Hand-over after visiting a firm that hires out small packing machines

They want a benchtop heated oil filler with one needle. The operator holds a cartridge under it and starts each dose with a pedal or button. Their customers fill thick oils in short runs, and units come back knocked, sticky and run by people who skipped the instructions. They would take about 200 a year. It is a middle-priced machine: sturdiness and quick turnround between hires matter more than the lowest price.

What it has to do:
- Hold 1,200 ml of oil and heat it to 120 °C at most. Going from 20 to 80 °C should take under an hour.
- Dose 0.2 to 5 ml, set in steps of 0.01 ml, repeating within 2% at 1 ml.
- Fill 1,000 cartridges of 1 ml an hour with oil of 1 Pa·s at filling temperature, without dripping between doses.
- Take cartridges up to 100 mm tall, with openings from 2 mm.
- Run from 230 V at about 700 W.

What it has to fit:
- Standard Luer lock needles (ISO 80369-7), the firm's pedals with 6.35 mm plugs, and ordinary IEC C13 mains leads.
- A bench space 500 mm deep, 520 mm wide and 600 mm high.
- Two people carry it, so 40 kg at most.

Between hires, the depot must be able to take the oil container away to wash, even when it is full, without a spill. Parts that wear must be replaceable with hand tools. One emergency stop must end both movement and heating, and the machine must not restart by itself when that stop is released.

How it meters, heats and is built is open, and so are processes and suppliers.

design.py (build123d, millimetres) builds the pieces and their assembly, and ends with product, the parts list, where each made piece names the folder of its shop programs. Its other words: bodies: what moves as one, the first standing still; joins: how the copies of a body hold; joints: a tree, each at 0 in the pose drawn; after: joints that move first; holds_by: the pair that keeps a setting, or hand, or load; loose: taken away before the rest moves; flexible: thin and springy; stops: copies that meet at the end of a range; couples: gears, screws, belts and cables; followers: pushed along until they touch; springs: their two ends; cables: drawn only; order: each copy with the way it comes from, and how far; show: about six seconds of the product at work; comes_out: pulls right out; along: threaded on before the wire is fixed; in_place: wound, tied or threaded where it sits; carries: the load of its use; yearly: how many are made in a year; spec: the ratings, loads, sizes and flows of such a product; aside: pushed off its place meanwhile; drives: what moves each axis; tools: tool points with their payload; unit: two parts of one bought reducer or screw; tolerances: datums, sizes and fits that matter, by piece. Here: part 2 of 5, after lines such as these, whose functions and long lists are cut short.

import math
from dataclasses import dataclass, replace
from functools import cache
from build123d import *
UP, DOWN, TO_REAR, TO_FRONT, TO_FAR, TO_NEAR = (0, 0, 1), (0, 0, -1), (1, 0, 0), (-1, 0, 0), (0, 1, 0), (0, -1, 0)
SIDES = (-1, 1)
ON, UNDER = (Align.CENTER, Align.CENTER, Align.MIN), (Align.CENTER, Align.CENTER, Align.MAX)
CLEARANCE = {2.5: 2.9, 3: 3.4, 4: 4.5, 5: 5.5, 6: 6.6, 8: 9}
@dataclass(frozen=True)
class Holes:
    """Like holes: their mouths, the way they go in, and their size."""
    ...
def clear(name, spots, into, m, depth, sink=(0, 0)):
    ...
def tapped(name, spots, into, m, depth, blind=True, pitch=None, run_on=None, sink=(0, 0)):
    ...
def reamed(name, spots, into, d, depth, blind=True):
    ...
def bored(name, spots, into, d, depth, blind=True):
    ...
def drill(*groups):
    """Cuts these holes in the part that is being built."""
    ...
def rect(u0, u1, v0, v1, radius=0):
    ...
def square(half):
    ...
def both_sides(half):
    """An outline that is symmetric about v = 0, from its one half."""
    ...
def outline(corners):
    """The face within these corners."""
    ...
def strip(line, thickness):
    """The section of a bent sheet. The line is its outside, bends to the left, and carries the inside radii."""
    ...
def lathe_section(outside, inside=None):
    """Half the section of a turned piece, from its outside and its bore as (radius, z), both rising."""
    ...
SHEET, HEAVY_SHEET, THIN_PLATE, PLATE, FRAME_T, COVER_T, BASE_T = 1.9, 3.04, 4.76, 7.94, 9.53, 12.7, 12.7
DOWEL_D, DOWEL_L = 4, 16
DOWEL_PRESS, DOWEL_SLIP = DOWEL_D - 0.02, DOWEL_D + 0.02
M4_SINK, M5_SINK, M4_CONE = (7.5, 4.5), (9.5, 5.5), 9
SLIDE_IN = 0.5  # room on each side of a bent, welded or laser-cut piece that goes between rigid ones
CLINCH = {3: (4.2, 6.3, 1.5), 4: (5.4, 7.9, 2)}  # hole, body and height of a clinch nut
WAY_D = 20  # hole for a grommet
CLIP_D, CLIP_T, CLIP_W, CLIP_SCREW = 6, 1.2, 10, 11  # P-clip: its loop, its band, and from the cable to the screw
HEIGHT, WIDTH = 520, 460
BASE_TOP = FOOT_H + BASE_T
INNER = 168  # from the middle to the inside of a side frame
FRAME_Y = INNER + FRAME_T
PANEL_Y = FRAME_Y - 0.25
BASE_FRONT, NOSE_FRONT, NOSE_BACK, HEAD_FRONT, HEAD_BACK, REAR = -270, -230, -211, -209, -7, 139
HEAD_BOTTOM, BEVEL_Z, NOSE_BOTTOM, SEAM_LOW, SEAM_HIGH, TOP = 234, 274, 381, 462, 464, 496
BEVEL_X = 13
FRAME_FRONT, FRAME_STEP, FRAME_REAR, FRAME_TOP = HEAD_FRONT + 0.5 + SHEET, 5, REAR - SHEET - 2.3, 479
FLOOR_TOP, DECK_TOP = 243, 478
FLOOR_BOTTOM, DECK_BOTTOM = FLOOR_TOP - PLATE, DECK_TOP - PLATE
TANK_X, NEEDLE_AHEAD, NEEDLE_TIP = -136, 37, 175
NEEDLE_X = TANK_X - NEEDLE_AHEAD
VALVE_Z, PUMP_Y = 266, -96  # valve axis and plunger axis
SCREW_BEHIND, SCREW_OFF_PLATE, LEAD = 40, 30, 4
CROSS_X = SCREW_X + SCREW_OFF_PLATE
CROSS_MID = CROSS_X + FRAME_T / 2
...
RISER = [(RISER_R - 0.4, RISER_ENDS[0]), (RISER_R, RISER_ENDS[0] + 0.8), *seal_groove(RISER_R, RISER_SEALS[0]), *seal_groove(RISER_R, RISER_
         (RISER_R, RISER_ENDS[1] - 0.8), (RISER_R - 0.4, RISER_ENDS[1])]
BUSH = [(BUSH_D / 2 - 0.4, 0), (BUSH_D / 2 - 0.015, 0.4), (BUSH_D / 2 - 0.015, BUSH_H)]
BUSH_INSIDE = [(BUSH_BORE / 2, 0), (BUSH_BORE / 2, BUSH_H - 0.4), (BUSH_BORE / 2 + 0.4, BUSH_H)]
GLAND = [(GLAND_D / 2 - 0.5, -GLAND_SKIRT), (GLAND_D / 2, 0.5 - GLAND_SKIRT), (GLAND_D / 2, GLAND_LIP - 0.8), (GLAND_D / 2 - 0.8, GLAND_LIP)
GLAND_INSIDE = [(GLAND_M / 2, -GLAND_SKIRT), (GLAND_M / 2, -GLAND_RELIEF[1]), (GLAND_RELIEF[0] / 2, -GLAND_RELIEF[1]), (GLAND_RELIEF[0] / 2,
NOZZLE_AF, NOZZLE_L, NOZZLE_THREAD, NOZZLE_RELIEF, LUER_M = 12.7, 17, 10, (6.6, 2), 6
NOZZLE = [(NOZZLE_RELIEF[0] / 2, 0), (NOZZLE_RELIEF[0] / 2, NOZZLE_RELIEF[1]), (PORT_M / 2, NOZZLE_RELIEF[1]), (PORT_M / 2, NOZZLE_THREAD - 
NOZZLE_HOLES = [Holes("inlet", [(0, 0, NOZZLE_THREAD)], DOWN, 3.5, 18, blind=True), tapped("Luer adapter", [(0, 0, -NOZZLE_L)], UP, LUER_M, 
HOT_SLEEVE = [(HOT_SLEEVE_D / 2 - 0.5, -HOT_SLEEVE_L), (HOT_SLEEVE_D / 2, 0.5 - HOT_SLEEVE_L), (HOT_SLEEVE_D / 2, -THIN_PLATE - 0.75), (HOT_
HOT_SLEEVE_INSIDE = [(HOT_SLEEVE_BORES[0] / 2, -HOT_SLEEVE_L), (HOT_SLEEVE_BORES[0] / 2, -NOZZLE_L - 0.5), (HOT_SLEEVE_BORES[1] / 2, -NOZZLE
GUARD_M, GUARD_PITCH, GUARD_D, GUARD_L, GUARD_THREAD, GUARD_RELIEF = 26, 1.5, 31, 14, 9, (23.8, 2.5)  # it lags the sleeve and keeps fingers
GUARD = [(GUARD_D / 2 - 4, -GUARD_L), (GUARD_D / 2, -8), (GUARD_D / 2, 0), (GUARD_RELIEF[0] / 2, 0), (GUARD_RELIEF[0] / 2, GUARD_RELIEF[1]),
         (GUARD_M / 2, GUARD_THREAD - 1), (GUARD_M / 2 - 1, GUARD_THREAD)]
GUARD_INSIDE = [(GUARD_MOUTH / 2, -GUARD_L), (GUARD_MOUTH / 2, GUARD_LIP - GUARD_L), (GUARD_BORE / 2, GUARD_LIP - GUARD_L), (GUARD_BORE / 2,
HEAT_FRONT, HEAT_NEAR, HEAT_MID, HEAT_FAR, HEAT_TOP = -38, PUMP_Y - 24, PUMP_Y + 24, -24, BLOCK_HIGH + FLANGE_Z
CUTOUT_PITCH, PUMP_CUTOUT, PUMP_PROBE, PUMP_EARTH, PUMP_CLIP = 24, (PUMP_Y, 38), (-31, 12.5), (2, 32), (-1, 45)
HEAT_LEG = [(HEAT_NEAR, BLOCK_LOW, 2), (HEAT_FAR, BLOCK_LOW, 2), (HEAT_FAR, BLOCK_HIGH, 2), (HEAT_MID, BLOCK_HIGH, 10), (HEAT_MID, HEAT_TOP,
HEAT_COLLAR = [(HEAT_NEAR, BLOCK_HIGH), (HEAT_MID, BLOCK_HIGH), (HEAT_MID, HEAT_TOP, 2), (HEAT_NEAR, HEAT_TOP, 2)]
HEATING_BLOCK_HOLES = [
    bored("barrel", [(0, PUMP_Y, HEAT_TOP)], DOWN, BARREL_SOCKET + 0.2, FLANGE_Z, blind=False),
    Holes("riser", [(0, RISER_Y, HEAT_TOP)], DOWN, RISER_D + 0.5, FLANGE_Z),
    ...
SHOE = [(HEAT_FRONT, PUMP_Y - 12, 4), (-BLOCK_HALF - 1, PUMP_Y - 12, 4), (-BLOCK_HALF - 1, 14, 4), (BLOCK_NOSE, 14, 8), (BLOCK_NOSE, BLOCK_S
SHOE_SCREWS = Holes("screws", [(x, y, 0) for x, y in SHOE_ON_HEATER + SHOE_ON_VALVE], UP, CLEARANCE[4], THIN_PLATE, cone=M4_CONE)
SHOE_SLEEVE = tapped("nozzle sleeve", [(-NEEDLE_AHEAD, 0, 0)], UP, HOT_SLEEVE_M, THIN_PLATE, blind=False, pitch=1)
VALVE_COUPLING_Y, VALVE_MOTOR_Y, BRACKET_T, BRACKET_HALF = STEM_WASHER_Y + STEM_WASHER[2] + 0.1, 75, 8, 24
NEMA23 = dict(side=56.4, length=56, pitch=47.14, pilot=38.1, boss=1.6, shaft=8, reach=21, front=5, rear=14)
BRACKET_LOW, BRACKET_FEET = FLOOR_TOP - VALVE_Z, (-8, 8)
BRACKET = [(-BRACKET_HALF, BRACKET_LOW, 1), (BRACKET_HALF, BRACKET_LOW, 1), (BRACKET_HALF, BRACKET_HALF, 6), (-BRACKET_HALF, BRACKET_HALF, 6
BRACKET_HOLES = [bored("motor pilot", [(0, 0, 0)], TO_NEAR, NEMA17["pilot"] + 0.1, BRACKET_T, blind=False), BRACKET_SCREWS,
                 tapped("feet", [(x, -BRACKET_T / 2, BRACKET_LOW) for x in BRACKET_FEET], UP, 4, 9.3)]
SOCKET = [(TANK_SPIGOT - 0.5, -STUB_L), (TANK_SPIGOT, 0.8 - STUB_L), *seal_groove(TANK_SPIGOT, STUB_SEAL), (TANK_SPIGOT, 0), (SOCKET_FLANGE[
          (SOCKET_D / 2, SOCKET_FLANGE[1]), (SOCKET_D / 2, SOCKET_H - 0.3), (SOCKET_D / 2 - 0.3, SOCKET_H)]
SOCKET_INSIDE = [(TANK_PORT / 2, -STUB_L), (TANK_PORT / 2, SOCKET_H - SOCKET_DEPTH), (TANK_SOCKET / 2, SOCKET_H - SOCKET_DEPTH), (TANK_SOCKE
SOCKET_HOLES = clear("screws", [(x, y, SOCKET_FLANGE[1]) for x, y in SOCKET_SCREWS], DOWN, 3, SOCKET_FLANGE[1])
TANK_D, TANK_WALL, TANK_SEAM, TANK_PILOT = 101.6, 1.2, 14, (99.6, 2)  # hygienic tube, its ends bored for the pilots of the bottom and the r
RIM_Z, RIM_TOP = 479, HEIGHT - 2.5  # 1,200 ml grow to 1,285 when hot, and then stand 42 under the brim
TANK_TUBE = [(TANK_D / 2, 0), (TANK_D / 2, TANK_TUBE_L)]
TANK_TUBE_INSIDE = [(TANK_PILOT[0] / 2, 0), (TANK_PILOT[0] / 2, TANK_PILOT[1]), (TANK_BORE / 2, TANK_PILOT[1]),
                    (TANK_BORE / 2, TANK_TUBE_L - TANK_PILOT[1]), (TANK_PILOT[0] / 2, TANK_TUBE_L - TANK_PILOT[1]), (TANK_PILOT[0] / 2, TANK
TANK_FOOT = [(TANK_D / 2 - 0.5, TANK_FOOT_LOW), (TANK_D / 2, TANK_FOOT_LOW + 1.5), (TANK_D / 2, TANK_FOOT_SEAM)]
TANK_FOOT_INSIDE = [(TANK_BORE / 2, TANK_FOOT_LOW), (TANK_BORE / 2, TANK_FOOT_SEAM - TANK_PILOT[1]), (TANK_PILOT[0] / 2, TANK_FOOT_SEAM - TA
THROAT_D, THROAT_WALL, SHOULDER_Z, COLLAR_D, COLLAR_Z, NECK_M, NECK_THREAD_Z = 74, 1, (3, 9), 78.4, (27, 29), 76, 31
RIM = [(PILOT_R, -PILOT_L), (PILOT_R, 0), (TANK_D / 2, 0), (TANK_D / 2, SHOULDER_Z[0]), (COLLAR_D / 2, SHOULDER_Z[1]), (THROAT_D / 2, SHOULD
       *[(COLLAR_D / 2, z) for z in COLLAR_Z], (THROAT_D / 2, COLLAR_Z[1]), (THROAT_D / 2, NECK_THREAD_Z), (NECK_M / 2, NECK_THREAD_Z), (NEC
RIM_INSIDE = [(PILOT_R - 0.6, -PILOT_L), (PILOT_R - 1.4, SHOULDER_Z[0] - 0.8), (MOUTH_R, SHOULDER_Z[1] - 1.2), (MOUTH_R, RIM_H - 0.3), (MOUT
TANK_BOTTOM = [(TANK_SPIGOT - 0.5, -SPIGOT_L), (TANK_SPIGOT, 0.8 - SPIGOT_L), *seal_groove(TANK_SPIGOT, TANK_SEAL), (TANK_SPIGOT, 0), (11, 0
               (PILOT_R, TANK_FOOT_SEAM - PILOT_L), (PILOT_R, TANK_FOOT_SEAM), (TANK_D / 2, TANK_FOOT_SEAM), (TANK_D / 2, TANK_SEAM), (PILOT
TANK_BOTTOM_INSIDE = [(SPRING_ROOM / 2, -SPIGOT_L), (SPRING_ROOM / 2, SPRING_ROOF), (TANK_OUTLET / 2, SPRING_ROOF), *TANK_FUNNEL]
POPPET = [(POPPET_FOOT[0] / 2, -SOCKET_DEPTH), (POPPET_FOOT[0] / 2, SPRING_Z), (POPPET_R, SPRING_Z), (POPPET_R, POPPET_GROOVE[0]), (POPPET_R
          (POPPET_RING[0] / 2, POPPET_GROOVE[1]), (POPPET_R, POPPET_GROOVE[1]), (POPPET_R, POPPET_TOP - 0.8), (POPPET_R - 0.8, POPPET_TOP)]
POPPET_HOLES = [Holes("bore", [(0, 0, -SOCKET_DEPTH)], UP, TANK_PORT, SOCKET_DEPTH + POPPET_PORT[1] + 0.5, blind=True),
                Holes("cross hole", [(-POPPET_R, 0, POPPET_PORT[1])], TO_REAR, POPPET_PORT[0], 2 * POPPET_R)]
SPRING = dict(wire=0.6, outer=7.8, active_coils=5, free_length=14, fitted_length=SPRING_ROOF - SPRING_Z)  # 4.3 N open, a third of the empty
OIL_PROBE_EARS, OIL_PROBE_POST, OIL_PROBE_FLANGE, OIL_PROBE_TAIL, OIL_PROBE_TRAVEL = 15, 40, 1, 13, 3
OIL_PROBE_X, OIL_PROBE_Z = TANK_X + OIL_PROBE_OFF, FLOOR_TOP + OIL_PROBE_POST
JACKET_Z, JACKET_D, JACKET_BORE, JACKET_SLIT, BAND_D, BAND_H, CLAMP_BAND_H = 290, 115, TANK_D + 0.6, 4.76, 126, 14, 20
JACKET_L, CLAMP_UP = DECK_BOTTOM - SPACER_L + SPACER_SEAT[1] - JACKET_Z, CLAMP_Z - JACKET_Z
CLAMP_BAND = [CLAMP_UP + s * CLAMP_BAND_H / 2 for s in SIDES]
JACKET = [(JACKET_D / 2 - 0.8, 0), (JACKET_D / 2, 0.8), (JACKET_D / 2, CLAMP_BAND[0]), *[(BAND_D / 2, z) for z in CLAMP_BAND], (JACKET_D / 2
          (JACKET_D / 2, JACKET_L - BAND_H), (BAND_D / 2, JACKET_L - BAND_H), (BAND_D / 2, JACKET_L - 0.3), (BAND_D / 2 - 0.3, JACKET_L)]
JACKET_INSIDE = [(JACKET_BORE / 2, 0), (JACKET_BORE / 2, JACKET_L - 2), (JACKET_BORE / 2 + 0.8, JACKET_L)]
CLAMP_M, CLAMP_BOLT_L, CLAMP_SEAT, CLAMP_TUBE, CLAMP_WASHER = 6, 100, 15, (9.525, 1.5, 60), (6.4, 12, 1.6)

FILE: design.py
NOTCH_FLOOR, CLAMP_LUG = CLAMP_Y - 5.3, CLAMP_SEAT - JACKET_SLIT / 2
CLAMP_NOTCHES = [rect(s * CLAMP_SEAT, s * BAND_D / 3, CLAMP_BAND[0] - 0.5, CLAMP_BAND[1] + 0.5, 3.5) for s in SIDES]
CLAMP_THREAD = tapped("clamp bolt", [(CLAMP_SEAT, CLAMP_Y, CLAMP_UP)], TO_FRONT, CLAMP_M, CLAMP_LUG, blind=False)  # the bolt is locked in the rear lug; only the knob turns
CLAMP_HOLES = [clear("clamp bolt", [(-CLAMP_SEAT, CLAMP_Y, CLAMP_UP)], TO_REAR, CLAMP_M, CLAMP_LUG), CLAMP_THREAD]
HANGER_R, HANGER_PITCH = 57.5, 28
HANGERS = [(round(HANGER_R * math.sin(turn), 2), round(-HANGER_R * math.cos(turn), 2)) for turn in (math.radians(k * HANGER_PITCH) for k in (-1.5, -0.5, 0.5, 1.5))]
JACKET_HANGERS = tapped("hangers", [(x, y, JACKET_L) for x, y in HANGERS], DOWN, 4, 8.5, sink=SPACER_SEAT)
JACKET_FLAT, FLAT_TURN, FLAT_FROM = 56.6, 20, CLAMP_BAND[1] + 1  # beside the slit and between the mats' ends, for the cut-out and the probe that holds the wall to 130 C
TANK_CUTOUT_Z, TANK_PROBE_Z, TANK_EARTH = 120, 93, (20, 165)
FLAT_HOLES = [tapped("cut-out", [(0, JACKET_FLAT, TANK_CUTOUT_Z + s * CUTOUT_PITCH / 2) for s in SIDES], TO_NEAR, 3, 6, blind=False),
              tapped("probe", [(0, JACKET_FLAT, TANK_PROBE_Z)], TO_NEAR, 4, 6, blind=False),
              tapped("earth", [(TANK_EARTH[0], JACKET_FLAT, TANK_EARTH[1])], TO_NEAR, 4, 6, run_on=1.4)]
HEATER_MATS = [(CLAMP_BAND[1] + 2, 85), (CLAMP_BAND[0] - 47, 45)]  # lower edge and height, over and under the clamp; 1.1 W a square centimetre
HEATER_MAT_T, HEATER_GAP, HEATER_LEADS, LAGGING_T = 1.5, 50, (-31, 53, 34), 5
STRAP_W, STRAP_T, STRAP_Z = 9, 0.5, [(3, 73), (14,)]  # over each mat's lower edge
# The neck lifts out with the tank, by a wire bail that folds down on to its flange, below the hood's top
NECK_Z, NECK_FLANGE_T, NECK_BORE = TOP - 10, 6, COLLAR_D + 0.8
NECK_H, NECK_LEDGE = RIM_TOP - 0.5 - NECK_Z, RIM_Z + COLLAR_Z[1] - NECK_Z
NECK = [(NECK_FLANGE / 2 - 1.5, 0), (NECK_FLANGE / 2, 1.5), (NECK_FLANGE / 2, NECK_FLANGE_T - 0.4), (NECK_FLANGE / 2 - 0.4, NECK_FLANGE_T), (NECK_D / 2, NECK_FLANGE_T), (NECK_D / 2, NECK_H - 0.5), (NECK_D / 2 - 0.5, NECK_H)]
NECK_INSIDE = [(NECK_FLANGE / 2 - 3, 0), (NECK_BORE / 2, NECK_FLANGE_T - 0.5), (NECK_BORE / 2, NECK_LEDGE), (NECK_M / 2, NECK_LEDGE), (NECK_M / 2, NECK_H)]
BAIL_WIRE, BAIL_R, BAIL_BEND, BAIL_IN, GRIP_D, GRIP_ARC = 3, 58, 6, 4.5, 6, 80  # it swings clear of the lid, which stays on
BAIL_UP, BAIL_TIP = NECK_FLANGE_T + GRIP_D / 2, NECK_D / 2 - BAIL_IN
BAIL_LEAN = math.degrees(math.asin(BAIL_BEND / (BAIL_R - BAIL_BEND)))
BAIL_LEG = (BAIL_R - BAIL_BEND) * math.cos(math.radians(BAIL_LEAN)) - BAIL_TIP
BAIL_BENDS = [(BAIL_BEND, 90 + BAIL_LEAN), (BAIL_R, 180 - 2 * BAIL_LEAN), (BAIL_BEND, 90 + BAIL_LEAN)]
NECK_EYES = [Holes("bail", [(s * NECK_D / 2, 0, BAIL_UP)], (-s, 0, 0), BAIL_WIRE + 0.2, BAIL_IN + 0.4, blind=True) for s in SIDES]
GASKET_T, GASKET_SQUEEZE, GASKET_BORE = 8, 2.4, NECK_FLANGE - 0.5  # soft silicone foam between the seat and the hood; it hugs the neck's flange and keeps spills out
NECK_SEAT_D, NECK_SEAT_H, NECK_SEAT_FLOOR, NECK_SEAT_BORE, NECK_PILOT = 139, TOP - SHEET - GASKET_T + GASKET_SQUEEZE - DECK_TOP, 2, TANK_D + 2.4, 107
NECK_SEAT = [(NECK_PILOT / 2 - 0.5, -3), (NECK_PILOT / 2 - 0.05, -2.4), (NECK_PILOT / 2 - 0.05, 0), (NECK_SEAT_D / 2, 0), (NECK_SEAT_D / 2, NECK_SEAT_H)]
NECK_SEAT_INSIDE = [(NECK_SEAT_BORE / 2, -3), (NECK_SEAT_BORE / 2, NECK_SEAT_FLOOR - 1), (NECK_SEAT_BORE / 2 + 1, NECK_SEAT_FLOOR), (NECK_FLANGE / 2 + 1, NECK_SEAT_FLOOR), (NECK_FLANGE / 2 + 1, NECK_SEAT_H)]
NECK_SEAT_SCREWS = clear("hangers", [(x, y, NECK_SEAT_FLOOR) for x, y in HANGERS], DOWN, 4, NECK_SEAT_FLOOR)
LID_BORE, LID_ROOF, LID_VENT = NECK_D + 0.6, RIM_TOP - LID_Z, 2  # a cap that rests on the tank's rim
LID = [(LID_D / 2 - 0.6, 0), (LID_D / 2, 0.6), (LID_D / 2, LID_H, LID_ROUND)]
LID_INSIDE = [(LID_BORE / 2 + 0.4, 0), (LID_BORE / 2, 0.4), (LID_BORE / 2, LID_ROOF), (LID_VENT / 2, LID_ROOF), (LID_VENT / 2, LID_H)]

# ---------------------------------------------------------------- plunger drive, about the ball screw

SCREW_D, NUT_D, NUT_L, NUT_FLANGE, NUT_PCD = 12, 24, 40, (40, 30, 10), 32
NUT_SCREWS = square(round(NUT_PCD / 2 / math.sqrt(2), 2))
FOOT_BLOCK_Z, FOOT_BLOCK_H, FOOT_BOSS_H, FOOT_BOSS_D, FOOT_BEARING = FLOOR_TOP + 1, 12, 17, 24, (16, 5)  # 688
CARRIAGE_H = NUT_L - NUT_FLANGE[2]
CARRIAGE_Z = FOOT_BLOCK_Z + FOOT_BOSS_H + NUT_FLANGE[2] + HALF_TRAVEL
THRUST_Z, THRUST_H = CARRIAGE_Z + CARRIAGE_H + HALF_TRAVEL, 20
THRUST_TOP = THRUST_Z + THRUST_H
SLEEVE_Z = THRUST_TOP + PROUD
THREAD_LOW, THREAD_HIGH = FOOT_BLOCK_Z + 11, SLEEVE_Z - 2 * BEARING_W
SLEEVE_H, MOTOR_SPACER_H = 5.5, 50  # the sleeve lifts the lock nut's hexagon over the cap screws' heads
SCREW_COUPLING_Z = THRUST_TOP + 16
SCREW_END, PLUNGER_MOTOR_Z = SCREW_COUPLING_Z + 11, THRUST_TOP + MOTOR_SPACER_H
SLEEVE = [(5.2, 0), (5.5, 0.3), (5.5, SLEEVE_H - 0.3), (5.2, SLEEVE_H)]
SLEEVE_BORE = JOURNAL_D + 0.1
MOTOR_SPACER = [(4.45, 0), (4.75, 0.3), (4.75, MOTOR_SPACER_H - 0.3), (4.45, MOTOR_SPACER_H)]
MOTOR_BOLTS = square(NEMA23["pitch"] / 2)
BLOCK_SCREW_Y = (-12, 12)


def block_fixing(z):
    """Two screws and a dowel in the face of a bearing block that meets the cross plate."""
    return [tapped("screws", [(SCREW_OFF_PLATE, y, z) for y in BLOCK_SCREW_Y], TO_FRONT, 5, 12), reamed("dowel", [(SCREW_OFF_PLATE, 0, z)], TO_FRONT, DOWEL_SLIP, DOWEL_L / 2 + 1)]


THRUST_HALF, THRUST_FRONT, THRUST_GAP, FOOT_BLOCK_HALF = 29, -15, 18, 18  # the plunger arm rises between the ears
THRUST_BLOCK = both_sides([(THRUST_FRONT, -THRUST_GAP, 5), (-THRUST_HALF, -THRUST_GAP, 2), (-THRUST_HALF, -THRUST_HALF, 3), (SCREW_OFF_PLATE, -THRUST_HALF, 1)])
THRUST_BLOCK_HOLES = [Holes("screw", [(0, 0, THRUST_H)], DOWN, CAP_BORE, THRUST_H), bored("bearing seat", [(0, 0, THRUST_H)], DOWN, BEARING_D, 2 * BEARING_W - PROUD),
                      tapped("cap screws", [(x, y, THRUST_H) for x, y in square(CAP_SCREW)], DOWN, 3, 6),
                      tapped("motor screws", [(x, y, THRUST_H) for x, y in MOTOR_BOLTS], DOWN, 5, 12), *block_fixing(THRUST_H / 2)]
FOOT_BLOCK = both_sides([(-14, -FOOT_BLOCK_HALF, 8), (SCREW_OFF_PLATE, -FOOT_BLOCK_HALF, 1)])
FOOT_BLOCK_HOLES = [Holes("screw", [(0, 0, FOOT_BOSS_H)], DOWN, 12, FOOT_BOSS_H), bored("bearing seat", [(0, 0, FOOT_BOSS_H)], DOWN, FOOT_BEARING[0], 12), *block_fixing(FOOT_BLOCK_H / 2)]

# Size 15 rail: its slider bears 100 N m of pitch, and the drive's 1,600 N, 40 off the screw, give 64.
RAIL_Y, RAIL_L, RAIL_W, RAIL_H, RAIL_PITCH, RAIL_SINK, RAIL_SEAT, SLIDER_H, SLIDER_SCREW = -48, 132, 15, 15, 60, 5.3, 1, 28, 13
WING_T, WING_H, WING_ROOT, WING_END = 12, 37, -THRUST_HALF - 1, RAIL_Y - 18
WING_BACK = SCREW_OFF_PLATE + RAIL_SEAT - SLIDER_H
RAIL_Z = CARRIAGE_Z + WING_H / 2
RAIL_HOLES = [k * RAIL_PITCH for k in (-1, 0, 1)]
CARRIAGE_FRONT, CARRIAGE_HALF, CARRIAGE_BACK, WING_FRONT = -17, 22, 18, WING_BACK - WING_T
CARRIAGE = [(CARRIAGE_FRONT, -CARRIAGE_HALF, 0.5), (WING_FRONT, -CARRIAGE_HALF, 7), (WING_FRONT, WING_END, 1), (WING_BACK, WING_END, 1), (WING_BACK, -CARRIAGE_HALF, 7),
            (CARRIAGE_BACK, -CARRIAGE_HALF, 1), (CARRIAGE_BACK, CARRIAGE_HALF, 1), (CARRIAGE_FRONT, CARRIAGE_HALF, 1)]
CARRIAGE_STEP = rect(CARRIAGE_FRONT - 10, CARRIAGE_BACK + 10, WING_ROOT, CARRIAGE_HALF + 10)  # only the wing rises past the thrust block
ARM_SCREWS = [(s * 17.5, z) for s in SIDES for z in (5.5, 16.5)]
FLAG_T, FLAG_H, FLAG_SCREWS = 1.52, 12, (3, 12)
CARRIAGE_RAIL = clear("rail screws", [(WING_FRONT, RAIL_Y + y, WING_H / 2 + z) for y, z in square(SLIDER_SCREW)], TO_REAR, 4, WING_T)
NUT_FLOAT = 0.25  # the rail places the carriage and the screw places the nut, whose screws are tightened last
CARRIAGE_HOLES = [bored("ball nut", [(0, 0, 0)], UP, NUT_D + 2 * NUT_FLOAT, CARRIAGE_H, blind=False), tapped("nut screws", [(x, y, 0) for x, y in NUT_SCREWS], UP, 4, 11.2), CARRIAGE_RAIL,
                  tapped("arm screws", [(CARRIAGE_FRONT, y, z) for y, z in ARM_SCREWS], TO_REAR, 4, 7.8),
                  tapped("flag screws", [(x, CARRIAGE_HALF, CARRIAGE_H / 2) for x in FLAG_SCREWS], TO_NEAR, 3, 5.4)]
FLAG = rect(-2, SCREW_OFF_PLATE - 4, (CARRIAGE_H - FLAG_H) / 2, (CARRIAGE_H + FLAG_H) / 2, 1)
FLAG_HOLES = clear("screws", [(x, FLAG_T, CARRIAGE_H / 2) for x in FLAG_SCREWS], TO_NEAR, 3, FLAG_T)
# The plunger hangs by its head in the arm's yoke and floats sideways there. With the cap off it draws straight up and out.
# Its end play lies between 0.04 and 0.26, so the cap always seats on the yoke; the controller takes the play up before the valve turns to the needle.
ARM_T, ARM_HALF, ARM_FOOT, ARM_FOOT_HALF, YOKE_T, YOKE_FLOAT, YOKE_PLAY = 8, 16, 22, 25.5, 11, 0.4, 0.15
ARM_FRONT, YOKE_TIP = CARRIAGE_FRONT - ARM_T, -SCREW_BEHIND - 11
ARM_TOP = PLUNGER_Z + PLUNGER_L + YOKE_PLAY - CARRIAGE_Z
ARM = [(-ARM_FOOT_HALF, 0, 2), (ARM_FOOT_HALF, 0, 2), (ARM_FOOT_HALF, ARM_FOOT, 2), (ARM_HALF, ARM_FOOT, 7), (ARM_HALF, ARM_TOP), (-ARM_HALF, ARM_TOP), (-ARM_HALF, ARM_FOOT, 7), (-ARM_FOOT_HALF, ARM_FOOT, 2)]
YOKE = rect(-ARM_HALF, ARM_HALF, ARM_TOP - YOKE_T, ARM_TOP)
ARM_HOLES = clear("screws", [(ARM_FRONT, y, z) for y, z in ARM_SCREWS], TO_REAR, 4, ARM_T, M4_SINK)
YOKE_SCREW_Y = (-12, 12)
YOKE_HOLES = [Holes("plunger", [(-SCREW_BEHIND, 0, ARM_TOP)], DOWN, PLUNGER_D + 2 * YOKE_FLOAT, YOKE_T, sink=(PLUNGER_HEAD[0] + 1, PLUNGER_HEAD[1] + YOKE_PLAY)),
              tapped("cap screws", [(-SCREW_BEHIND, y, ARM_TOP) for y in YOKE_SCREW_Y], DOWN, 4, YOKE_T, blind=False)]
PLUNGER_CAP = rect(-10, 10, -ARM_HALF - 1, ARM_HALF + 1, 4)
PLUNGER_CAP_SCREWS = clear("screws", [(0, y, THIN_PLATE) for y in YOKE_SCREW_Y], DOWN, 4, THIN_PLATE)
SENSOR_Y, SENSOR_EARS, SENSOR_BASE = PUMP_Y + CARRIAGE_HALF + FLAG_T / 2, 9.5, 3
SENSOR_Z = [CARRIAGE_Z + CARRIAGE_H / 2 + s * (STROKE + FLAG_H) / 2 for s in SIDES]

# ---------------------------------------------------------------- frame plates

CROSS_SCREW_Z, CROSS_DOWEL_Z, CROSS_EDGE_Y = (262, 355, 458), 400, (-40, 40, 120)
FLOOR_SCREW_X, DECK_SCREW_X, CHASSIS_SCREW_X, CHASSIS_SCREW_Z = (-155, -100, -15), (-191, -75), 23, (100, 255, 410)
FRAME = [(FRAME_STEP, BASE_TOP), (FRAME_REAR, BASE_TOP), (FRAME_REAR, FRAME_TOP, 3), (FRAME_FRONT, FRAME_TOP, 3), (FRAME_FRONT, BEVEL_Z + 0.6, 5),
         (FRAME_FRONT + BEVEL_X + 0.4, HEAD_BOTTOM, 1), (FRAME_STEP, HEAD_BOTTOM, 0)]
FRAME_WINDOWS = [rect(-185, -76, 260, 440, 12), rect(38, 118, 62, 246, 12), rect(38, 118, 266, 456, 12)]
REBATE_Z, REBATE_LEAD_IN = SEAM_HIGH - 1, 1.5  # the top cover drops over a rebate with a chamfer, and its screws draw the cheeks in
FRAME_REBATE = rect(FRAME_FRONT - 10, FRAME_REAR + 10, REBATE_Z, FRAME_TOP + 10)
FRAME_CROSS = clear("cross plate screws", [(CROSS_MID, -FRAME_T, z) for z in CROSS_SCREW_Z], TO_FAR, 5, FRAME_T, M5_SINK)
FRAME_PIN = reamed("cross plate dowel", [(CROSS_MID, 0, CROSS_DOWEL_Z)], TO_NEAR, DOWEL_SLIP, FRAME_T, blind=False)
FRAME_PLATES = clear("floor and deck screws", [(x, -FRAME_T, FLOOR_TOP - PLATE / 2) for x in FLOOR_SCREW_X] + [(x, -FRAME_T, DECK_TOP - PLATE / 2) for x in DECK_SCREW_X], TO_FAR, 4, FRAME_T,
                     (M4_SINK[0], M4_SINK[1] + SLIDE_IN))
FRAME_CHASSIS = clear("chassis screws", [(CHASSIS_SCREW_X, -FRAME_T, z) for z in CHASSIS_SCREW_Z], TO_FAR, 4, FRAME_T, M4_SINK)
FRAME_FOOT_PIN = reamed("base dowel", [(FRAME_DOWEL_X, -FRAME_T / 2, BASE_TOP)], UP, DOWEL_PRESS, DOWEL_L / 2 + 1)
FRAME_HOLES = [
    FRAME_CROSS, FRAME_PIN, FRAME_PLATES, FRAME_CHASSIS, FRAME_FOOT_PIN,
    tapped("cover screws", [(x, -FRAME_T, z) for x, z in HEAD_SCREWS + COLUMN_SCREWS + TOP_SCREWS], TO_FAR, 4, FRAME_T, blind=False),
    tapped("lower bolt", [(COLUMN_BOLT[0], -FRAME_T, COLUMN_BOLT[1])], TO_FAR, 8, FRAME_T, blind=False),
    tapped("base screws", [(x, -FRAME_T / 2, BASE_TOP) for x in FRAME_BOLT_X], UP, 5, 14),
    tapped("front panel", [(FRAME_FRONT, -FRAME_T / 2, z) for z in FRONT_SCREW_Z], TO_REAR, 4, 9.5),
    tapped("column front", [(FRAME_STEP, -FRAME_T / 2, z) for z in COLUMN_FRONT_Z], TO_REAR, 4, 9.5),
    tapped("rear panel", [(FRAME_REAR, -FRAME_T / 2, z) for z in REAR_SCREW_Z], TO_FRONT, 4, 9.5)]


def edge_holes(name, spots, m, depth):
    """Tapped holes in both edges of a plate that stands between the side frames."""
    return [tapped(name, [(x, s * INNER, z) for x, z in spots], (0, -s, 0), m, depth) for s in SIDES]


FLOOR = rect(HEAD_FRONT + 16, FRAME_STEP, -INNER, INNER)
FLOOR_CROSS = clear("cross plate screws", [(CROSS_MID, y, 0) for y in CROSS_EDGE_Y], UP, 5, PLATE)
FLOOR_PUMP = clear("pump screws", [(TANK_X + x, y, 0) for x, y in PUMP_FEET], UP, 4, PLATE)
FLOOR_BRACKET = clear("bracket screws", [(TANK_X + x, VALVE_MOTOR_Y - BRACKET_T / 2, 0) for x in BRACKET_FEET], UP, 4, PLATE)
FLOOR_GUARD = tapped("needle guard", [(NEEDLE_X, 0, 0)], UP, GUARD_M, PLATE, blind=False, pitch=GUARD_PITCH)
FLOOR_SEATS = Holes("spacer seats", [(TANK_X + x, y, PLATE) for x, y in PUMP_FEET], DOWN, *SPACER_SEAT, "flat", True)
FLOOR_POSTS = tapped("oil probe's posts", [(OIL_PROBE_X, s * OIL_PROBE_EARS, PLATE) for s in SIDES], DOWN, 4, PLATE, blind=False)
FLOOR_HOLES = [FLOOR_CROSS, FLOOR_PUMP, FLOOR_BRACKET, FLOOR_GUARD, FLOOR_SEATS, FLOOR_POSTS, reamed("cross plate dowel", [(CROSS_MID, 0, PLATE)], DOWN, DOWEL_SLIP, PLATE, blind=False),
               *edge_holes("frame screws", [(x, PLATE / 2) for x in FLOOR_SCREW_X], 4, 13)]

DECK_FRONT, DECK_BACK, DECK_NOTCH = -200, CROSS_X + FRAME_T, (TANK_X - 12, PUMP_Y - 56, PUMP_Y + 30)  # open over the motor and the plunger
DECK = [(DECK_FRONT, -INNER), (DECK_BACK, -INNER), (DECK_BACK, DECK_NOTCH[1]), (DECK_NOTCH[0], DECK_NOTCH[1], 4), (DECK_NOTCH[0], DECK_NOTCH[2], 4), (DECK_BACK, DECK_NOTCH[2]),
        (DECK_BACK, INNER), (DECK_FRONT, INNER)]
DECK_WINDOW = rect(-178, -88, 72, 140, 10)  # lets warm air up to the vents
DECK_CROSS = clear("cross plate screws", [(CROSS_MID, y, PLATE) for y in CROSS_EDGE_Y], DOWN, 4, PLATE)
DECK_NECK = Holes("neck's seat", [(TANK_X, 0, PLATE)], DOWN, NECK_PILOT, PLATE)
DECK_HOLES = [DECK_CROSS, clear("hangers", [(TANK_X + x, y, PLATE) for x, y in HANGERS], DOWN, 4, PLATE),
              reamed("cross plate dowel", [(CROSS_MID, 0, 0)], UP, DOWEL_SLIP, PLATE, blind=False),
              *edge_holes("frame screws", [(x, PLATE / 2) for x in DECK_SCREW_X], 4, 13)]

WAYS = {"plunger motor": (-139, 451), "near signals": (-139, 424), "limits": (-30, 312), "far signals": (100, 445), "valve motor": (135, 305), "oil probe": (20, 262)}
PUMP_SOCKET_AT, TANK_SOCKET_AT, SOCKET_THREAD = (-143, 399), (130, 345), (16, 1.5)  # each heated unit unplugs from the cross plate
LOOM_Y, LOOM_Z, LOOM_CLIP_Y, LOOM_CLIP_Z = -159, 272, (100, -10, -116), 330  # the pump's mains loom runs along the plate's back, then up
CROSS_PLATE = rect(-INNER, INNER, FLOOR_TOP, DECK_BOTTOM)
CROSS_WINDOW = rect(0, 80, 290, 420, 12)
RAIL_GROOVE = rect(PUMP_Y + RAIL_Y - RAIL_W / 2 - 0.03, PUMP_Y + RAIL_Y + RAIL_W / 2 + 0.03, RAIL_Z - RAIL_L / 2 - 6, RAIL_Z + RAIL_L / 2 + 6, 5)
BLOCK_Z = (THRUST_Z + THRUST_H / 2, FOOT_BLOCK_Z + FOOT_BLOCK_H / 2)
CROSS_WAYS = Holes("cable ways", [(FRAME_T, y, z) for y, z in WAYS.values()], TO_FRONT, WAY_D, FRAME_T)
CROSS_BLOCKS = clear("bearing block screws", [(0, PUMP_Y + y, z) for z in BLOCK_Z for y in BLOCK_SCREW_Y], TO_REAR, 5, FRAME_T)
CROSS_DOWELS = reamed("bearing block dowels", [(0, PUMP_Y, z) for z in BLOCK_Z], TO_REAR, DOWEL_PRESS, FRAME_T, blind=False)
CROSS_RAIL = tapped("rail screws", [(RAIL_SEAT, PUMP_Y + RAIL_Y, RAIL_Z + z) for z in RAIL_HOLES], TO_REAR, 4, FRAME_T - RAIL_SEAT, blind=False)
CROSS_SENSORS = tapped("sensor screws", [(0, SENSOR_Y + s * SENSOR_EARS, z) for z in SENSOR_Z for s in SIDES], TO_REAR, 3, FRAME_T, blind=False)
FRAME_BOND_AT = (104, 376)
CROSS_BOND = tapped("earth screw", [(0, *FRAME_BOND_AT)], TO_REAR, 4, FRAME_T, blind=False)
CROSS_SOCKETS = tapped("heater sockets", [(0, *PUMP_SOCKET_AT), (0, *TANK_SOCKET_AT)], TO_REAR, SOCKET_THREAD[0], FRAME_T, blind=False, pitch=SOCKET_THREAD[1])
CROSS_CLIPS = tapped("cable clips", [*[(FRAME_T, y, LOOM_Z + CLIP_SCREW) for y in LOOM_CLIP_Y], (FRAME_T, LOOM_Y + CLIP_SCREW, LOOM_CLIP_Z)], TO_FRONT, 4, FRAME_T, blind=False)
CROSS_PINS = [reamed("floor and deck dowel", [(FRAME_T / 2, 0, z)], way, DOWEL_PRESS, DOWEL_L / 2 + 1) for z, way in ((FLOOR_TOP, UP), (DECK_BOTTOM, DOWN))]  # they line the tank's socket up with its neck
CROSS_HOLES = [CROSS_BLOCKS, CROSS_DOWELS, CROSS_RAIL, CROSS_SENSORS, CROSS_BOND, CROSS_SOCKETS, CROSS_CLIPS, *CROSS_PINS,
               *edge_holes("frame screws", [(FRAME_T / 2, z) for z in CROSS_SCREW_Z], 5, 13.5),
               *[reamed("frame dowel", [(FRAME_T / 2, s * INNER, CROSS_DOWEL_Z)], (0, -s, 0), DOWEL_PRESS, DOWEL_L / 2 + 1) for s in SIDES],
               tapped("floor screws", [(FRAME_T / 2, y, FLOOR_TOP) for y in CROSS_EDGE_Y], UP, 5, 13.5),
               tapped("deck screws", [(FRAME_T / 2, y, DECK_BOTTOM) for y in CROSS_EDGE_Y], DOWN, 4, 9.5)]

# ---------------------------------------------------------------- electrics on the chassis, places as (y, z)

CHASSIS_X, CHASSIS_LOW, CHASSIS_HIGH, CHASSIS_FLANGE = 40, 60, 450, 26
CHASSIS_HALF = INNER - SLIDE_IN  # its flanges spring out to the frames as their screws are tightened
CHASSIS_LINE = [(-CHASSIS_FLANGE, -CHASSIS_HALF), (0, -CHASSIS_HALF, 4), (0, CHASSIS_HALF, 4), (-CHASSIS_FLANGE, CHASSIS_HALF)]
SUPPLY_AT, SUPPLY, SUPPLY_SCREWS = (-65, 125), (159, 97, 30), [(a * 58.5, b * 38.5) for a in SIDES for b in SIDES]  # its screws may enter 2 mm at most
SUPPLY_TERMINALS = [-40.75 + 9.5 * k for k in range(7)]  # L, N, earth, two minus, two plus
STRIP_AT, STRIP_POLES, STRIP_SCREW = (72, 100), (-12, -4, 4, 12), 8
EARTH_AT, RELAY_AT, RELAY_SCREW = (100, 152), (38, 252), 25
CONTACTOR_AT, CONTACTOR_SCREW = (62, 190), 30
SSR_AT, SSR_SCREW, SSR_TERMINAL = [(86, 250), (134, 250)], 23.8, 12.7
DRIVER_AT, DRIVER, DRIVER_SCREW = [(-90, 403), (40, 403)], (118, 76, 34), 56
DRIVER_PLUGS = {"signal": -38, "encoder": -12, "motor": 16, "power": 40}
BOARD_AT, BOARD, BOARD_T, STANDOFF_H = (-75, 255), (150, 90), 1.6, 8
BOARD_SCREWS = [(x, y) for x in (-70, 70) for y in (-40, 40)] + [(0, -25), (0, 25)]
BOARD_ROW = 37
BOARD_PLUGS = {"pump probe": (-59, 1), "start": (-49, 1), "reset": (-39, 1), "plunger driver": (-24, 1), "low limit": (-8, 1), "high limit": (4, 1), "valve driver": (21, 1), "screen": (38.5, 1),
               "tank probe": (50.5, 1), "stop": (60.5, 1), "pedal": (-55, -1), "fan": (-40, -1), "supply": (-15, -1), "oil probe": (2, -1), "relay": (18, -1), "tank heat": (42, -1), "pump heat": (56, -1)}
SLOT, SLOT_ROUND = (-146, 70, 310, 336), 8
GROMMETS = [TANK_SOCKET_AT, (135, 188)]


def chassis_spots(centres, offsets, x=0):
    return [(x, y + a, z + b) for y, z in centres for a, b in offsets]


CHASSIS_SUPPLY = clear("supply screws", chassis_spots([SUPPLY_AT], SUPPLY_SCREWS), TO_FRONT, 3, HEAVY_SHEET)
CHASSIS_GROMMETS = Holes("grommets", [(0, y, z) for y, z in GROMMETS], TO_FRONT, WAY_D, HEAVY_SHEET)
CHASSIS_STUD = clear("earth stud", [(0, *EARTH_AT)], TO_FRONT, 4, HEAVY_SHEET)
CHASSIS_BOARD = tapped("board standoffs", chassis_spots([BOARD_AT], BOARD_SCREWS), TO_FRONT, 3, HEAVY_SHEET, blind=False)
CHASSIS_RELAY = tapped("relay screws", chassis_spots([RELAY_AT], [(0, s * RELAY_SCREW) for s in SIDES]), TO_FRONT, 3, HEAVY_SHEET, blind=False)
CHASSIS_STRIP = tapped("terminal strip screws", chassis_spots([STRIP_AT], [(0, s * STRIP_SCREW) for s in SIDES]), TO_FRONT, 2.5, HEAVY_SHEET, blind=False)

CHASSIS_UNITS = Holes("clinch nuts for drivers, heater relays and contactor", chassis_spots(DRIVER_AT, [(s * DRIVER_SCREW, 0) for s in SIDES], -HEAVY_SHEET)
                      + chassis_spots(SSR_AT, [(0, s * SSR_SCREW) for s in SIDES], -HEAVY_SHEET)
                      + chassis_spots([CONTACTOR_AT], [(s * CONTACTOR_SCREW, 0) for s in SIDES], -HEAVY_SHEET), TO_REAR, CLINCH[4][0], HEAVY_SHEET)
CHASSIS_NUTS = [CHASSIS_UNITS, *[Holes("clinch nuts in the flange", [(CHASSIS_SCREW_X - CHASSIS_X, s * (CHASSIS_HALF - HEAVY_SHEET), z) for z in CHASSIS_SCREW_Z], (0, s, 0), CLINCH[4][0], HEAVY_SHEET)
                                 for s in SIDES]]
CHASSIS_CUT = [CHASSIS_SUPPLY, CHASSIS_GROMMETS, CHASSIS_STUD, *CHASSIS_NUTS]
CHASSIS_DRILLED = [CHASSIS_BOARD, CHASSIS_RELAY, CHASSIS_STRIP]


# ================================================================ made pieces

def make_base():
    with BuildPart() as base:
        extrude(outline(BASE), BASE_T)
        fillet(base.edges().group_by(Axis.Z)[-1], BASE_ROUND)
        extrude(Plane.XY.offset(BASE_T) * outline(BASE_SLOT), -DOWEL_SLOT_DEPTH, mode=Mode.SUBTRACT)
        drill(*BASE_HOLES)
    return base.part


@cache
def make_near_frame():
    with BuildPart() as frame:
        extrude(Plane.XZ * outline(FRAME), FRAME_T)
        for window in FRAME_WINDOWS:
            extrude(Plane.XZ * outline(window), FRAME_T, mode=Mode.SUBTRACT)
        extrude(Plane.XZ.offset(FRAME_T) * outline(FRAME_REBATE), -SLIDE_IN, mode=Mode.SUBTRACT)
        face = SLIDE_IN - FRAME_T
        extrude(Plane.YZ * outline([(face, FRAME_TOP - REBATE_LEAD_IN), (face + REBATE_LEAD_IN, FRAME_TOP), (face, FRAME_TOP)]), -BASE_FRONT, both=True, mode=Mode.SUBTRACT)
        drill(*FRAME_HOLES)
    return frame.part


def far_hand(near):
    with BuildPart() as far:
        mirror(near, about=Plane.XZ)
    return far.part


def make_far_frame():
    return far_hand(make_near_frame())


def make_floor():
    with BuildPart() as floor:
        extrude(outline(FLOOR), PLATE)
        drill(*FLOOR_HOLES)
    return floor.part


def make_deck():
    with BuildPart() as deck:
        extrude(outline(DECK), PLATE)
        extrude(outline(DECK_WINDOW), PLATE, mode=Mode.SUBTRACT)
        drill(DECK_NECK, *DECK_HOLES)
    return deck.part


def make_cross_plate():
    with BuildPart() as plate:
        extrude(Plane.YZ * outline(CROSS_PLATE), FRAME_T)
        extrude(Plane.YZ * outline(CROSS_WINDOW), FRAME_T, mode=Mode.SUBTRACT)
        extrude(Plane.YZ * outline(RAIL_GROOVE), RAIL_SEAT, mode=Mode.SUBTRACT)
        drill(CROSS_WAYS, *CROSS_HOLES)
    return plate.part


def cover_plate(corners, pockets, holes):
    """A near side cover: its inner face on y = 0, its edges broken, hollowed from behind."""
    with BuildPart() as cover:
        extrude(Plane.XZ * outline(corners), COVER_T)
        chamfer(cover.edges().group_by(Axis.Y)[0], EDGE_BREAK)
        for pocket in pockets:
            extrude(Plane.XZ * outline(pocket), COVER_T - COVER_WALL, mode=Mode.SUBTRACT)
        drill(*holes)
    return cover.part


def round_edge(plane, length):
    """Rounds off the straight edge that runs along the plane's normal, of the corner that lies toward +x and +y of it."""
    with BuildSketch(plane) as sliver:
        Rectangle(COVER_ROUND, COVER_ROUND, align=(Align.MIN, Align.MIN))
        with Locations((COVER_ROUND, COVER_ROUND)):
            Circle(COVER_ROUND, mode=Mode.SUBTRACT)
    extrude(sliver.sketch, length, both=True, mode=Mode.SUBTRACT)


REAR_EDGE = Plane((REAR, -COVER_T, 0), x_dir=TO_FAR, z_dir=UP)
NOSE_EDGE = Plane((0, -COVER_T, NOSE_BOTTOM), x_dir=TO_FAR, z_dir=TO_REAR)


@cache
def make_near_head_side():
    return cover_plate(HEAD_SIDE, HEAD_SIDE_POCKETS, HEAD_SIDE_HOLES)


def make_far_head_side():
    return far_hand(make_near_head_side())


@cache
def make_near_column_side():
    plate = cover_plate(COLUMN_SIDE, COLUMN_SIDE_POCKETS, COLUMN_SIDE_HOLES)
    with BuildPart() as side:
        add(plate)
        round_edge(REAR_EDGE, HEIGHT)
    return side.part


def make_far_column_side():
    return far_hand(make_near_column_side())


@cache
def make_near_cheek():
    plate = cover_plate(CHEEK, CHEEK_POCKETS, CHEEK_HOLES)
    with BuildPart() as cheek:
        add(plate)
        round_edge(REAR_EDGE, HEIGHT)
        round_edge(NOSE_EDGE, HEIGHT)
        with BuildSketch(Plane.XZ):
            with Locations(*[(x + VENT_LEAN[0] / 2, z + VENT_LEAN[1] / 2) for x, z in VENTS]):
                SlotCenterToCenter(math.hypot(*VENT_LEAN), VENT_W, rotation=math.degrees(math.atan2(VENT_LEAN[1], VENT_LEAN[0])))
        extrude(amount=COVER_T, mode=Mode.SUBTRACT)
    return cheek.part


def make_far_cheek():
    return far_hand(make_near_cheek())


def make_hood():
    with BuildPart() as hood:
        extrude(Plane.XZ * strip(HOOD_LINE, SHEET), FRAME_Y, both=True)
        extrude(Plane.YZ.offset(NOSE_FRONT) * outline(HOOD_WINDOW), SHEET, mode=Mode.SUBTRACT)
        drill(HOOD_NECK, HOOD_SCREEN)
    return hood.part


def make_front_panel():
    with BuildPart() as panel:
        extrude(Plane.XZ * strip(FRONT_LINE, SHEET), PANEL_Y, both=True)
        for cut in FRONT_CUTS:
            extrude(Plane.YZ.offset(FRONT_X) * outline(cut), SHEET, mode=Mode.SUBTRACT)
        drill(*FRONT_HOLES)
    return panel.part


def make_pump_window():
    with BuildPart() as pane:
        extrude(Plane.YZ * outline(PANE), -PANE_T)
        drill(PANE_HOLES, PANE_CLAMP)
    return pane.part


def make_column_front():
    with BuildPart() as panel:
        extrude(Plane.YZ * outline(COLUMN_FRONT), -HEAVY_SHEET)
        drill(COLUMN_FRONT_HOLES)
    return panel.part


def make_rear_panel():
    with BuildPart() as panel:
        extrude(Plane.YZ * outline(REAR_PANEL), SHEET)
        for cut in REAR_CUTS:
            extrude(Plane.YZ * outline(cut), SHEET, mode=Mode.SUBTRACT)
        drill(*REAR_HOLES)
    return panel.part


def make_chassis():
    with BuildPart() as chassis:
        extrude(Plane.XY.offset(CHASSIS_LOW) * strip(CHASSIS_LINE, HEAVY_SHEET), CHASSIS_HIGH - CHASSIS_LOW)
        extrude(Plane.YZ * outline(rect(*SLOT, SLOT_ROUND)), -HEAVY_SHEET, mode=Mode.SUBTRACT)
        drill(*CHASSIS_CUT, *CHASSIS_DRILLED)
    return chassis.part


def make_tray():
    with BuildPart() as tray:
        extrude(outline(TRAY), TRAY_H)
        extrude(Plane.XY.offset(TRAY_FLOOR) * outline(tray_hollow()), TRAY_H, mode=Mode.SUBTRACT)
        drill(*TRAY_HOLES)
    return tray.part


def make_mat():
    with BuildPart() as mat:
        extrude(outline(tray_hollow(MAT_GAP)), MAT_T)
        for k in range(RIB_COUNT):
            x = TRAY_L / 2 + (k - (RIB_COUNT - 1) / 2) * RIB_PITCH
            start = TRAY_RIM + RIB_MARGIN + max(0, TRAY_RIM + TRAY_BEVEL - x)
            with BuildSketch(Plane.XZ.offset(-start)):
                with Locations((x, MAT_T)):
                    Trapezoid(RIB_W, RIB_H, 60, align=(Align.CENTER, Align.MIN))
            extrude(amount=start + TRAY_RIM + RIB_MARGIN - TRAY_W)
    return mat.part


def make_tray_lug():
    with BuildPart() as lug:
        extrude(outline(LUG), TRAY_H)
        drill(*LUG_HOLES)
    return lug.part


def turned(outside, inside=None, holes=()):
    with BuildPart() as piece:
        revolve(lathe_section(outside, inside), Axis.Z)
        drill(*holes)
    return piece.part


def ring(outside, bore):
    return turned(outside, [(bore / 2, outside[0][1]), (bore / 2, outside[-1][1])])


def make_tray_stop():
    return turned(POST, holes=[POST_THREAD])


def make_lid():
    return turned(LID, LID_INSIDE)


def make_neck():
    return turned(NECK, NECK_INSIDE, NECK_EYES)


def make_neck_seat():
    return turned(NECK_SEAT, NECK_SEAT_INSIDE, [NECK_SEAT_SCREWS])


def make_neck_gasket():
    return ring([(NECK_SEAT_D / 2, 0), (NECK_SEAT_D / 2, GASKET_T)], GASKET_BORE)


def make_bail():
    with BuildPart() as bail:
        with BuildLine() as path:
            wire = Line((BAIL_TIP, 0), (BAIL_TIP + BAIL_LEG, 0))
            for radius, angle in BAIL_BENDS:
                wire = JernArc(wire @ 1, wire % 1, radius, angle)
            Line(wire @ 1, (-BAIL_TIP, 0))
        with BuildSketch(Plane.YZ.offset(BAIL_TIP)):
            Circle(BAIL_WIRE / 2)
        sweep(path=path.wire())
    return bail.part


def make_tank_tube():
    return turned(TANK_TUBE, TANK_TUBE_INSIDE)


def make_tank_foot():
    return turned(TANK_FOOT, TANK_FOOT_INSIDE)


def make_tank_rim():
    return turned(RIM, RIM_INSIDE)


def make_tank_socket():
    return turned(SOCKET, SOCKET_INSIDE, [SOCKET_HOLES])


def make_poppet():
    return turned(POPPET, holes=POPPET_HOLES)


def make_poppet_spring():
    return ring([(SPRING["outer"] / 2, 0), (SPRING["outer"] / 2, SPRING["fitted_length"])], SPRING["outer"] - 2 * SPRING["wire"])


def make_tank_bottom():
    return turned(TANK_BOTTOM, TANK_BOTTOM_INSIDE)


TOWARD_FAR = (Align.CENTER, Align.MIN, Align.MIN)
TO_FLAT = Rot(0, 0, -FLAT_TURN)


def make_jacket():
    with BuildPart() as jacket:
        revolve(lathe_section(JACKET, JACKET_INSIDE), Axis.Z)
        with Locations(TO_FLAT):
            with Locations((0, JACKET_FLAT, FLAT_FROM)):
                Box(BAND_D, BAND_D, JACKET_L, align=TOWARD_FAR, mode=Mode.SUBTRACT)
            drill(*FLAT_HOLES)
        for notch in CLAMP_NOTCHES:
            extrude(Plane.XZ.offset(-NOTCH_FLOOR) * outline(notch), -BAND_D, mode=Mode.SUBTRACT)
        Box(JACKET_SLIT, BAND_D, JACKET_L, align=TOWARD_FAR, mode=Mode.SUBTRACT)
        drill(JACKET_HANGERS, *CLAMP_HOLES)
    return jacket.part


def make_clamp_tube():
    d, wall, length = CLAMP_TUBE
    return ring([(d / 2, 0), (d / 2, length)], d - 2 * wall)


def make_insulating_spacer():
    return ring(SPACER, CLEARANCE[4])


def make_valve_block():
    with BuildPart() as block:
        extrude(Plane.XY.offset(BLOCK_LOW) * outline(VALVE_BLOCK), BLOCK_HIGH - BLOCK_LOW)
        drill(*VALVE_BLOCK_HOLES)
    return block.part


def shaft_flat(d, end, length):
    """The flat for a set screw, on the -x side of a shaft along z."""
    with Locations((FLAT - d / 2, 0, end)):
        Box(d, d, length, align=(Align.MAX, Align.CENTER, Align.MAX), mode=Mode.SUBTRACT)


def make_valve_rotor():
    with BuildPart() as rotor:
        revolve(lathe_section(ROTOR), Axis.Z)
        shaft_flat(STEM_D, ROTOR_END, STEM_FLAT_L)
        drill(ROTOR_PASSAGE, ROTOR_CROSS)
    return rotor.part


def make_valve_liner():
    with BuildPart() as liner:
        revolve(lathe_section(LINER, LINER_INSIDE), Axis.Z)
        with Locations((0, FLAT - LINER_HEAD_R, LINER_SCREW)):
            Box(LINER_D, LINER_D, LINER_FLAT_W, align=(Align.CENTER, Align.MAX, Align.CENTER), mode=Mode.SUBTRACT)
        drill(*LINER_PORTS)
    return liner.part


def make_barrel():
    with BuildPart() as barrel:
        revolve(lathe_section(BARREL_LOW + BARREL_HIGH), Axis.Z)
        extrude(Plane.XY.offset(FLANGE_Z) * outline(rect(-FLANGE_HALF, FLANGE_HALF, -FLANGE_HALF, FLANGE_FAR)), FLANGE_T)
        revolve(lathe_section(BARREL_INSIDE), Axis.Z, mode=Mode.SUBTRACT)
        drill(*BARREL_HOLES)
    return barrel.part


def make_riser():
    return ring(RISER, RISER_BORE)

def make_plunger():
    return turned(PLUNGER)


def make_guide_bush():
    with BuildPart() as bush:
        revolve(lathe_section(BUSH, BUSH_INSIDE), Axis.Z)
        Box(BUSH_SLIT, BUSH_D, BUSH_H, align=TOWARD_FAR, mode=Mode.SUBTRACT)
    return bush.part


def make_gland_nut():
    return turned(GLAND, GLAND_INSIDE)


def make_nozzle():
    with BuildPart() as nozzle:
        revolve(lathe_section(NOZZLE), Axis.Z)
        with BuildSketch():
            RegularPolygon(NOZZLE_AF / 2, 6, major_radius=False)
        extrude(amount=-NOZZLE_L)
        drill(*NOZZLE_HOLES)
    return nozzle.part


def make_nozzle_sleeve():
    return turned(HOT_SLEEVE, HOT_SLEEVE_INSIDE)


def make_heat_shoe():
    with BuildPart() as shoe:
        extrude(outline(SHOE), THIN_PLATE)
        drill(SHOE_SCREWS, SHOE_SLEEVE)
    return shoe.part


def make_needle_guard():
    return turned(GUARD, GUARD_INSIDE)


def make_heating_block():
    with BuildPart() as block:
        extrude(Plane.YZ.offset(HEAT_FRONT) * outline(HEAT_LEG), -HEAT_FRONT - BLOCK_HALF)
        extrude(Plane.YZ * outline(HEAT_COLLAR), BLOCK_HALF, both=True)
        drill(*HEATING_BLOCK_HOLES)
    return block.part


def make_motor_bracket():
    with BuildPart() as bracket:
        extrude(Plane.XZ * outline(BRACKET), BRACKET_T)
        drill(*BRACKET_HOLES)
    return bracket.part


def make_bearing_cap():
    with BuildPart() as cap:
        extrude(outline(CAP), HEAVY_SHEET)
        drill(*CAP_HOLES)
    return cap.part


def make_valve_cap():
    with BuildPart() as cap:
        extrude(outline(CAP), HEAVY_SHEET)
        drill(*VALVE_CAP_HOLES)
    return cap.part


def make_thrust_block():
    with BuildPart() as block:
        extrude(outline(THRUST_BLOCK), THRUST_H)
        drill(*THRUST_BLOCK_HOLES)
    return block.part


def make_foot_block():
    with BuildPart() as block:
        extrude(outline(FOOT_BLOCK), FOOT_BLOCK_H)
        Cylinder(FOOT_BOSS_D / 2, FOOT_BOSS_H, align=ON)  # the lower hard stop
        drill(*FOOT_BLOCK_HOLES)
    return block.part


def make_carriage():
    with BuildPart() as carriage:
        extrude(outline(CARRIAGE), WING_H)
        extrude(Plane.XY.offset(CARRIAGE_H) * outline(CARRIAGE_STEP), WING_H - CARRIAGE_H, mode=Mode.SUBTRACT)
        drill(*CARRIAGE_HOLES)
    return carriage.part


def make_plunger_arm():
    with BuildPart() as arm:
        extrude(Plane.YZ.offset(ARM_FRONT) * outline(ARM), ARM_T)
        extrude(Plane.YZ.offset(YOKE_TIP) * outline(YOKE), ARM_FRONT - YOKE_TIP)
        drill(ARM_HOLES, *YOKE_HOLES)
    return arm.part


def make_plunger_cap():
    with BuildPart() as cap:
        extrude(outline(PLUNGER_CAP), THIN_PLATE)
        drill(PLUNGER_CAP_SCREWS)
    return cap.part


def make_flag():
    with BuildPart() as flag:
        extrude(Plane.XZ * outline(FLAG), -FLAG_T)
        drill(FLAG_HOLES)
    return flag.part


def make_motor_spacer():
    return ring(MOTOR_SPACER, CLEARANCE[5])


def make_bearing_sleeve():
    return ring(SLEEVE, SLEEVE_BORE)


def make_controller_board():
    with BuildPart() as board:
        with BuildSketch():
            Rectangle(*BOARD)
            with Locations(*BOARD_SCREWS):
                Circle(1.6, mode=Mode.SUBTRACT)
        extrude(amount=BOARD_T)
    return board.part


# ================================================================ bought parts, modelled by their outsides

CAP_HEADS = {2.5: (4.5, 2), 3: (5.5, 2.5), 4: (7, 3), 5: (8.5, 4), 6: (10, 5), 8: (13, 6)}  # head and key of ISO 4762
M4_NUT, LOCK_T = (4, 7, 3.2), 0.5
BUTTON_HEADS = {3: (5.7, 1.65, 2), 4: (7.6, 2.2, 2.5), 5: (9.5, 2.75, 3)}  # head, height and key of ISO 7380


def shank(m, length):
    return [(0.38 * m, -length), (m / 2, 0.12 * m - length), (m / 2, 0)]


def keyed(profile, key, depth):
    """A turned screw with a hexagon socket in its top."""
    with BuildPart() as screw:
        revolve(lathe_section(profile), Axis.Z)
        with BuildSketch(Plane.XY.offset(profile[-1][1])):
            RegularPolygon(key / 2, 6, major_radius=False)
        extrude(amount=-depth, mode=Mode.SUBTRACT)
    return screw.part


@cache
def make_cap_screw(m, length):
    head, key = CAP_HEADS[m]
    return keyed(shank(m, length) + [(head / 2, 0), (head / 2, 0.9 * m), (0.45 * head, m)], key, 0.55 * m)


@cache
def make_button_screw(m, length):
    head, high, key = BUTTON_HEADS[m]
    return keyed(shank(m, length) + [(head / 2, 0), (head / 2, 0.15 * high), (0.42 * head, 0.6 * high), (0.65 * key, high)], key, 0.6 * high)


def make_countersunk_screw(m, length):
    head = 1.12 * m
    return keyed(shank(m, length)[:2] + [(m / 2, m / 2 - head), (head, 0)], 2.5, 0.45 * m)


@cache
def make_set_screw(m, length):
    return keyed(shank(m, length), m / 2, m / 2)


PLUG_SIZES = {PORT_M: (8, 12, 4, 4), PORT_PLUG_M: (4.5, 8, 2.5, 2.5)}  # thread's length, collar's diameter and height, key


def make_screw_plug(m):
    length, collar, high, key = PLUG_SIZES[m]
    return keyed(shank(m, length) + [(collar / 2, 0), (collar / 2, high - 0.3), (collar / 2 - 0.3, high)], key, high)


KNOB_D, KNOB_H, KNOB_HUB, KNOB_BUSH, KNOB_THREAD = 32, 21, (12, 10), (8, 13), 12  # DIN 6336


def make_clamp_knob():
    with BuildPart() as knob:
        with BuildSketch(Plane.XY.offset(KNOB_HUB[1])) as star:
            Circle(KNOB_D / 2)
            with PolarLocations(0.56 * KNOB_D, 7):
                Circle(0.15 * KNOB_D, mode=Mode.SUBTRACT)
            fillet(star.vertices(), 0.06 * KNOB_D)
        extrude(amount=KNOB_H - KNOB_HUB[1])
        with Locations((0, 0, KNOB_H - 0.9 * KNOB_D)):
            Sphere(0.9 * KNOB_D, mode=Mode.INTERSECT)  # domed top
        Cylinder(KNOB_HUB[0] / 2, KNOB_HUB[1], align=ON)
        Cylinder(KNOB_BUSH[0] / 2, KNOB_BUSH[1], align=ON, mode=Mode.SUBTRACT)
    return knob.part


def make_clamp_knob_bush():
    return turned([(KNOB_BUSH[0] / 2, 0), (KNOB_BUSH[0] / 2, KNOB_BUSH[1])], holes=[Holes("thread", [(0, 0, 0)], UP, CLAMP_M, KNOB_THREAD)])


def make_bail_grip():
    with BuildPart() as grip:
        with BuildSketch(Plane.XZ.rotated((0, 0, 90 - GRIP_ARC / 2))):
            with Locations((BAIL_R, 0)):
                Circle(GRIP_D / 2)
                Circle(BAIL_WIRE / 2, mode=Mode.SUBTRACT)
        revolve(axis=Axis.Z, revolution_arc=GRIP_ARC)
    return grip.part
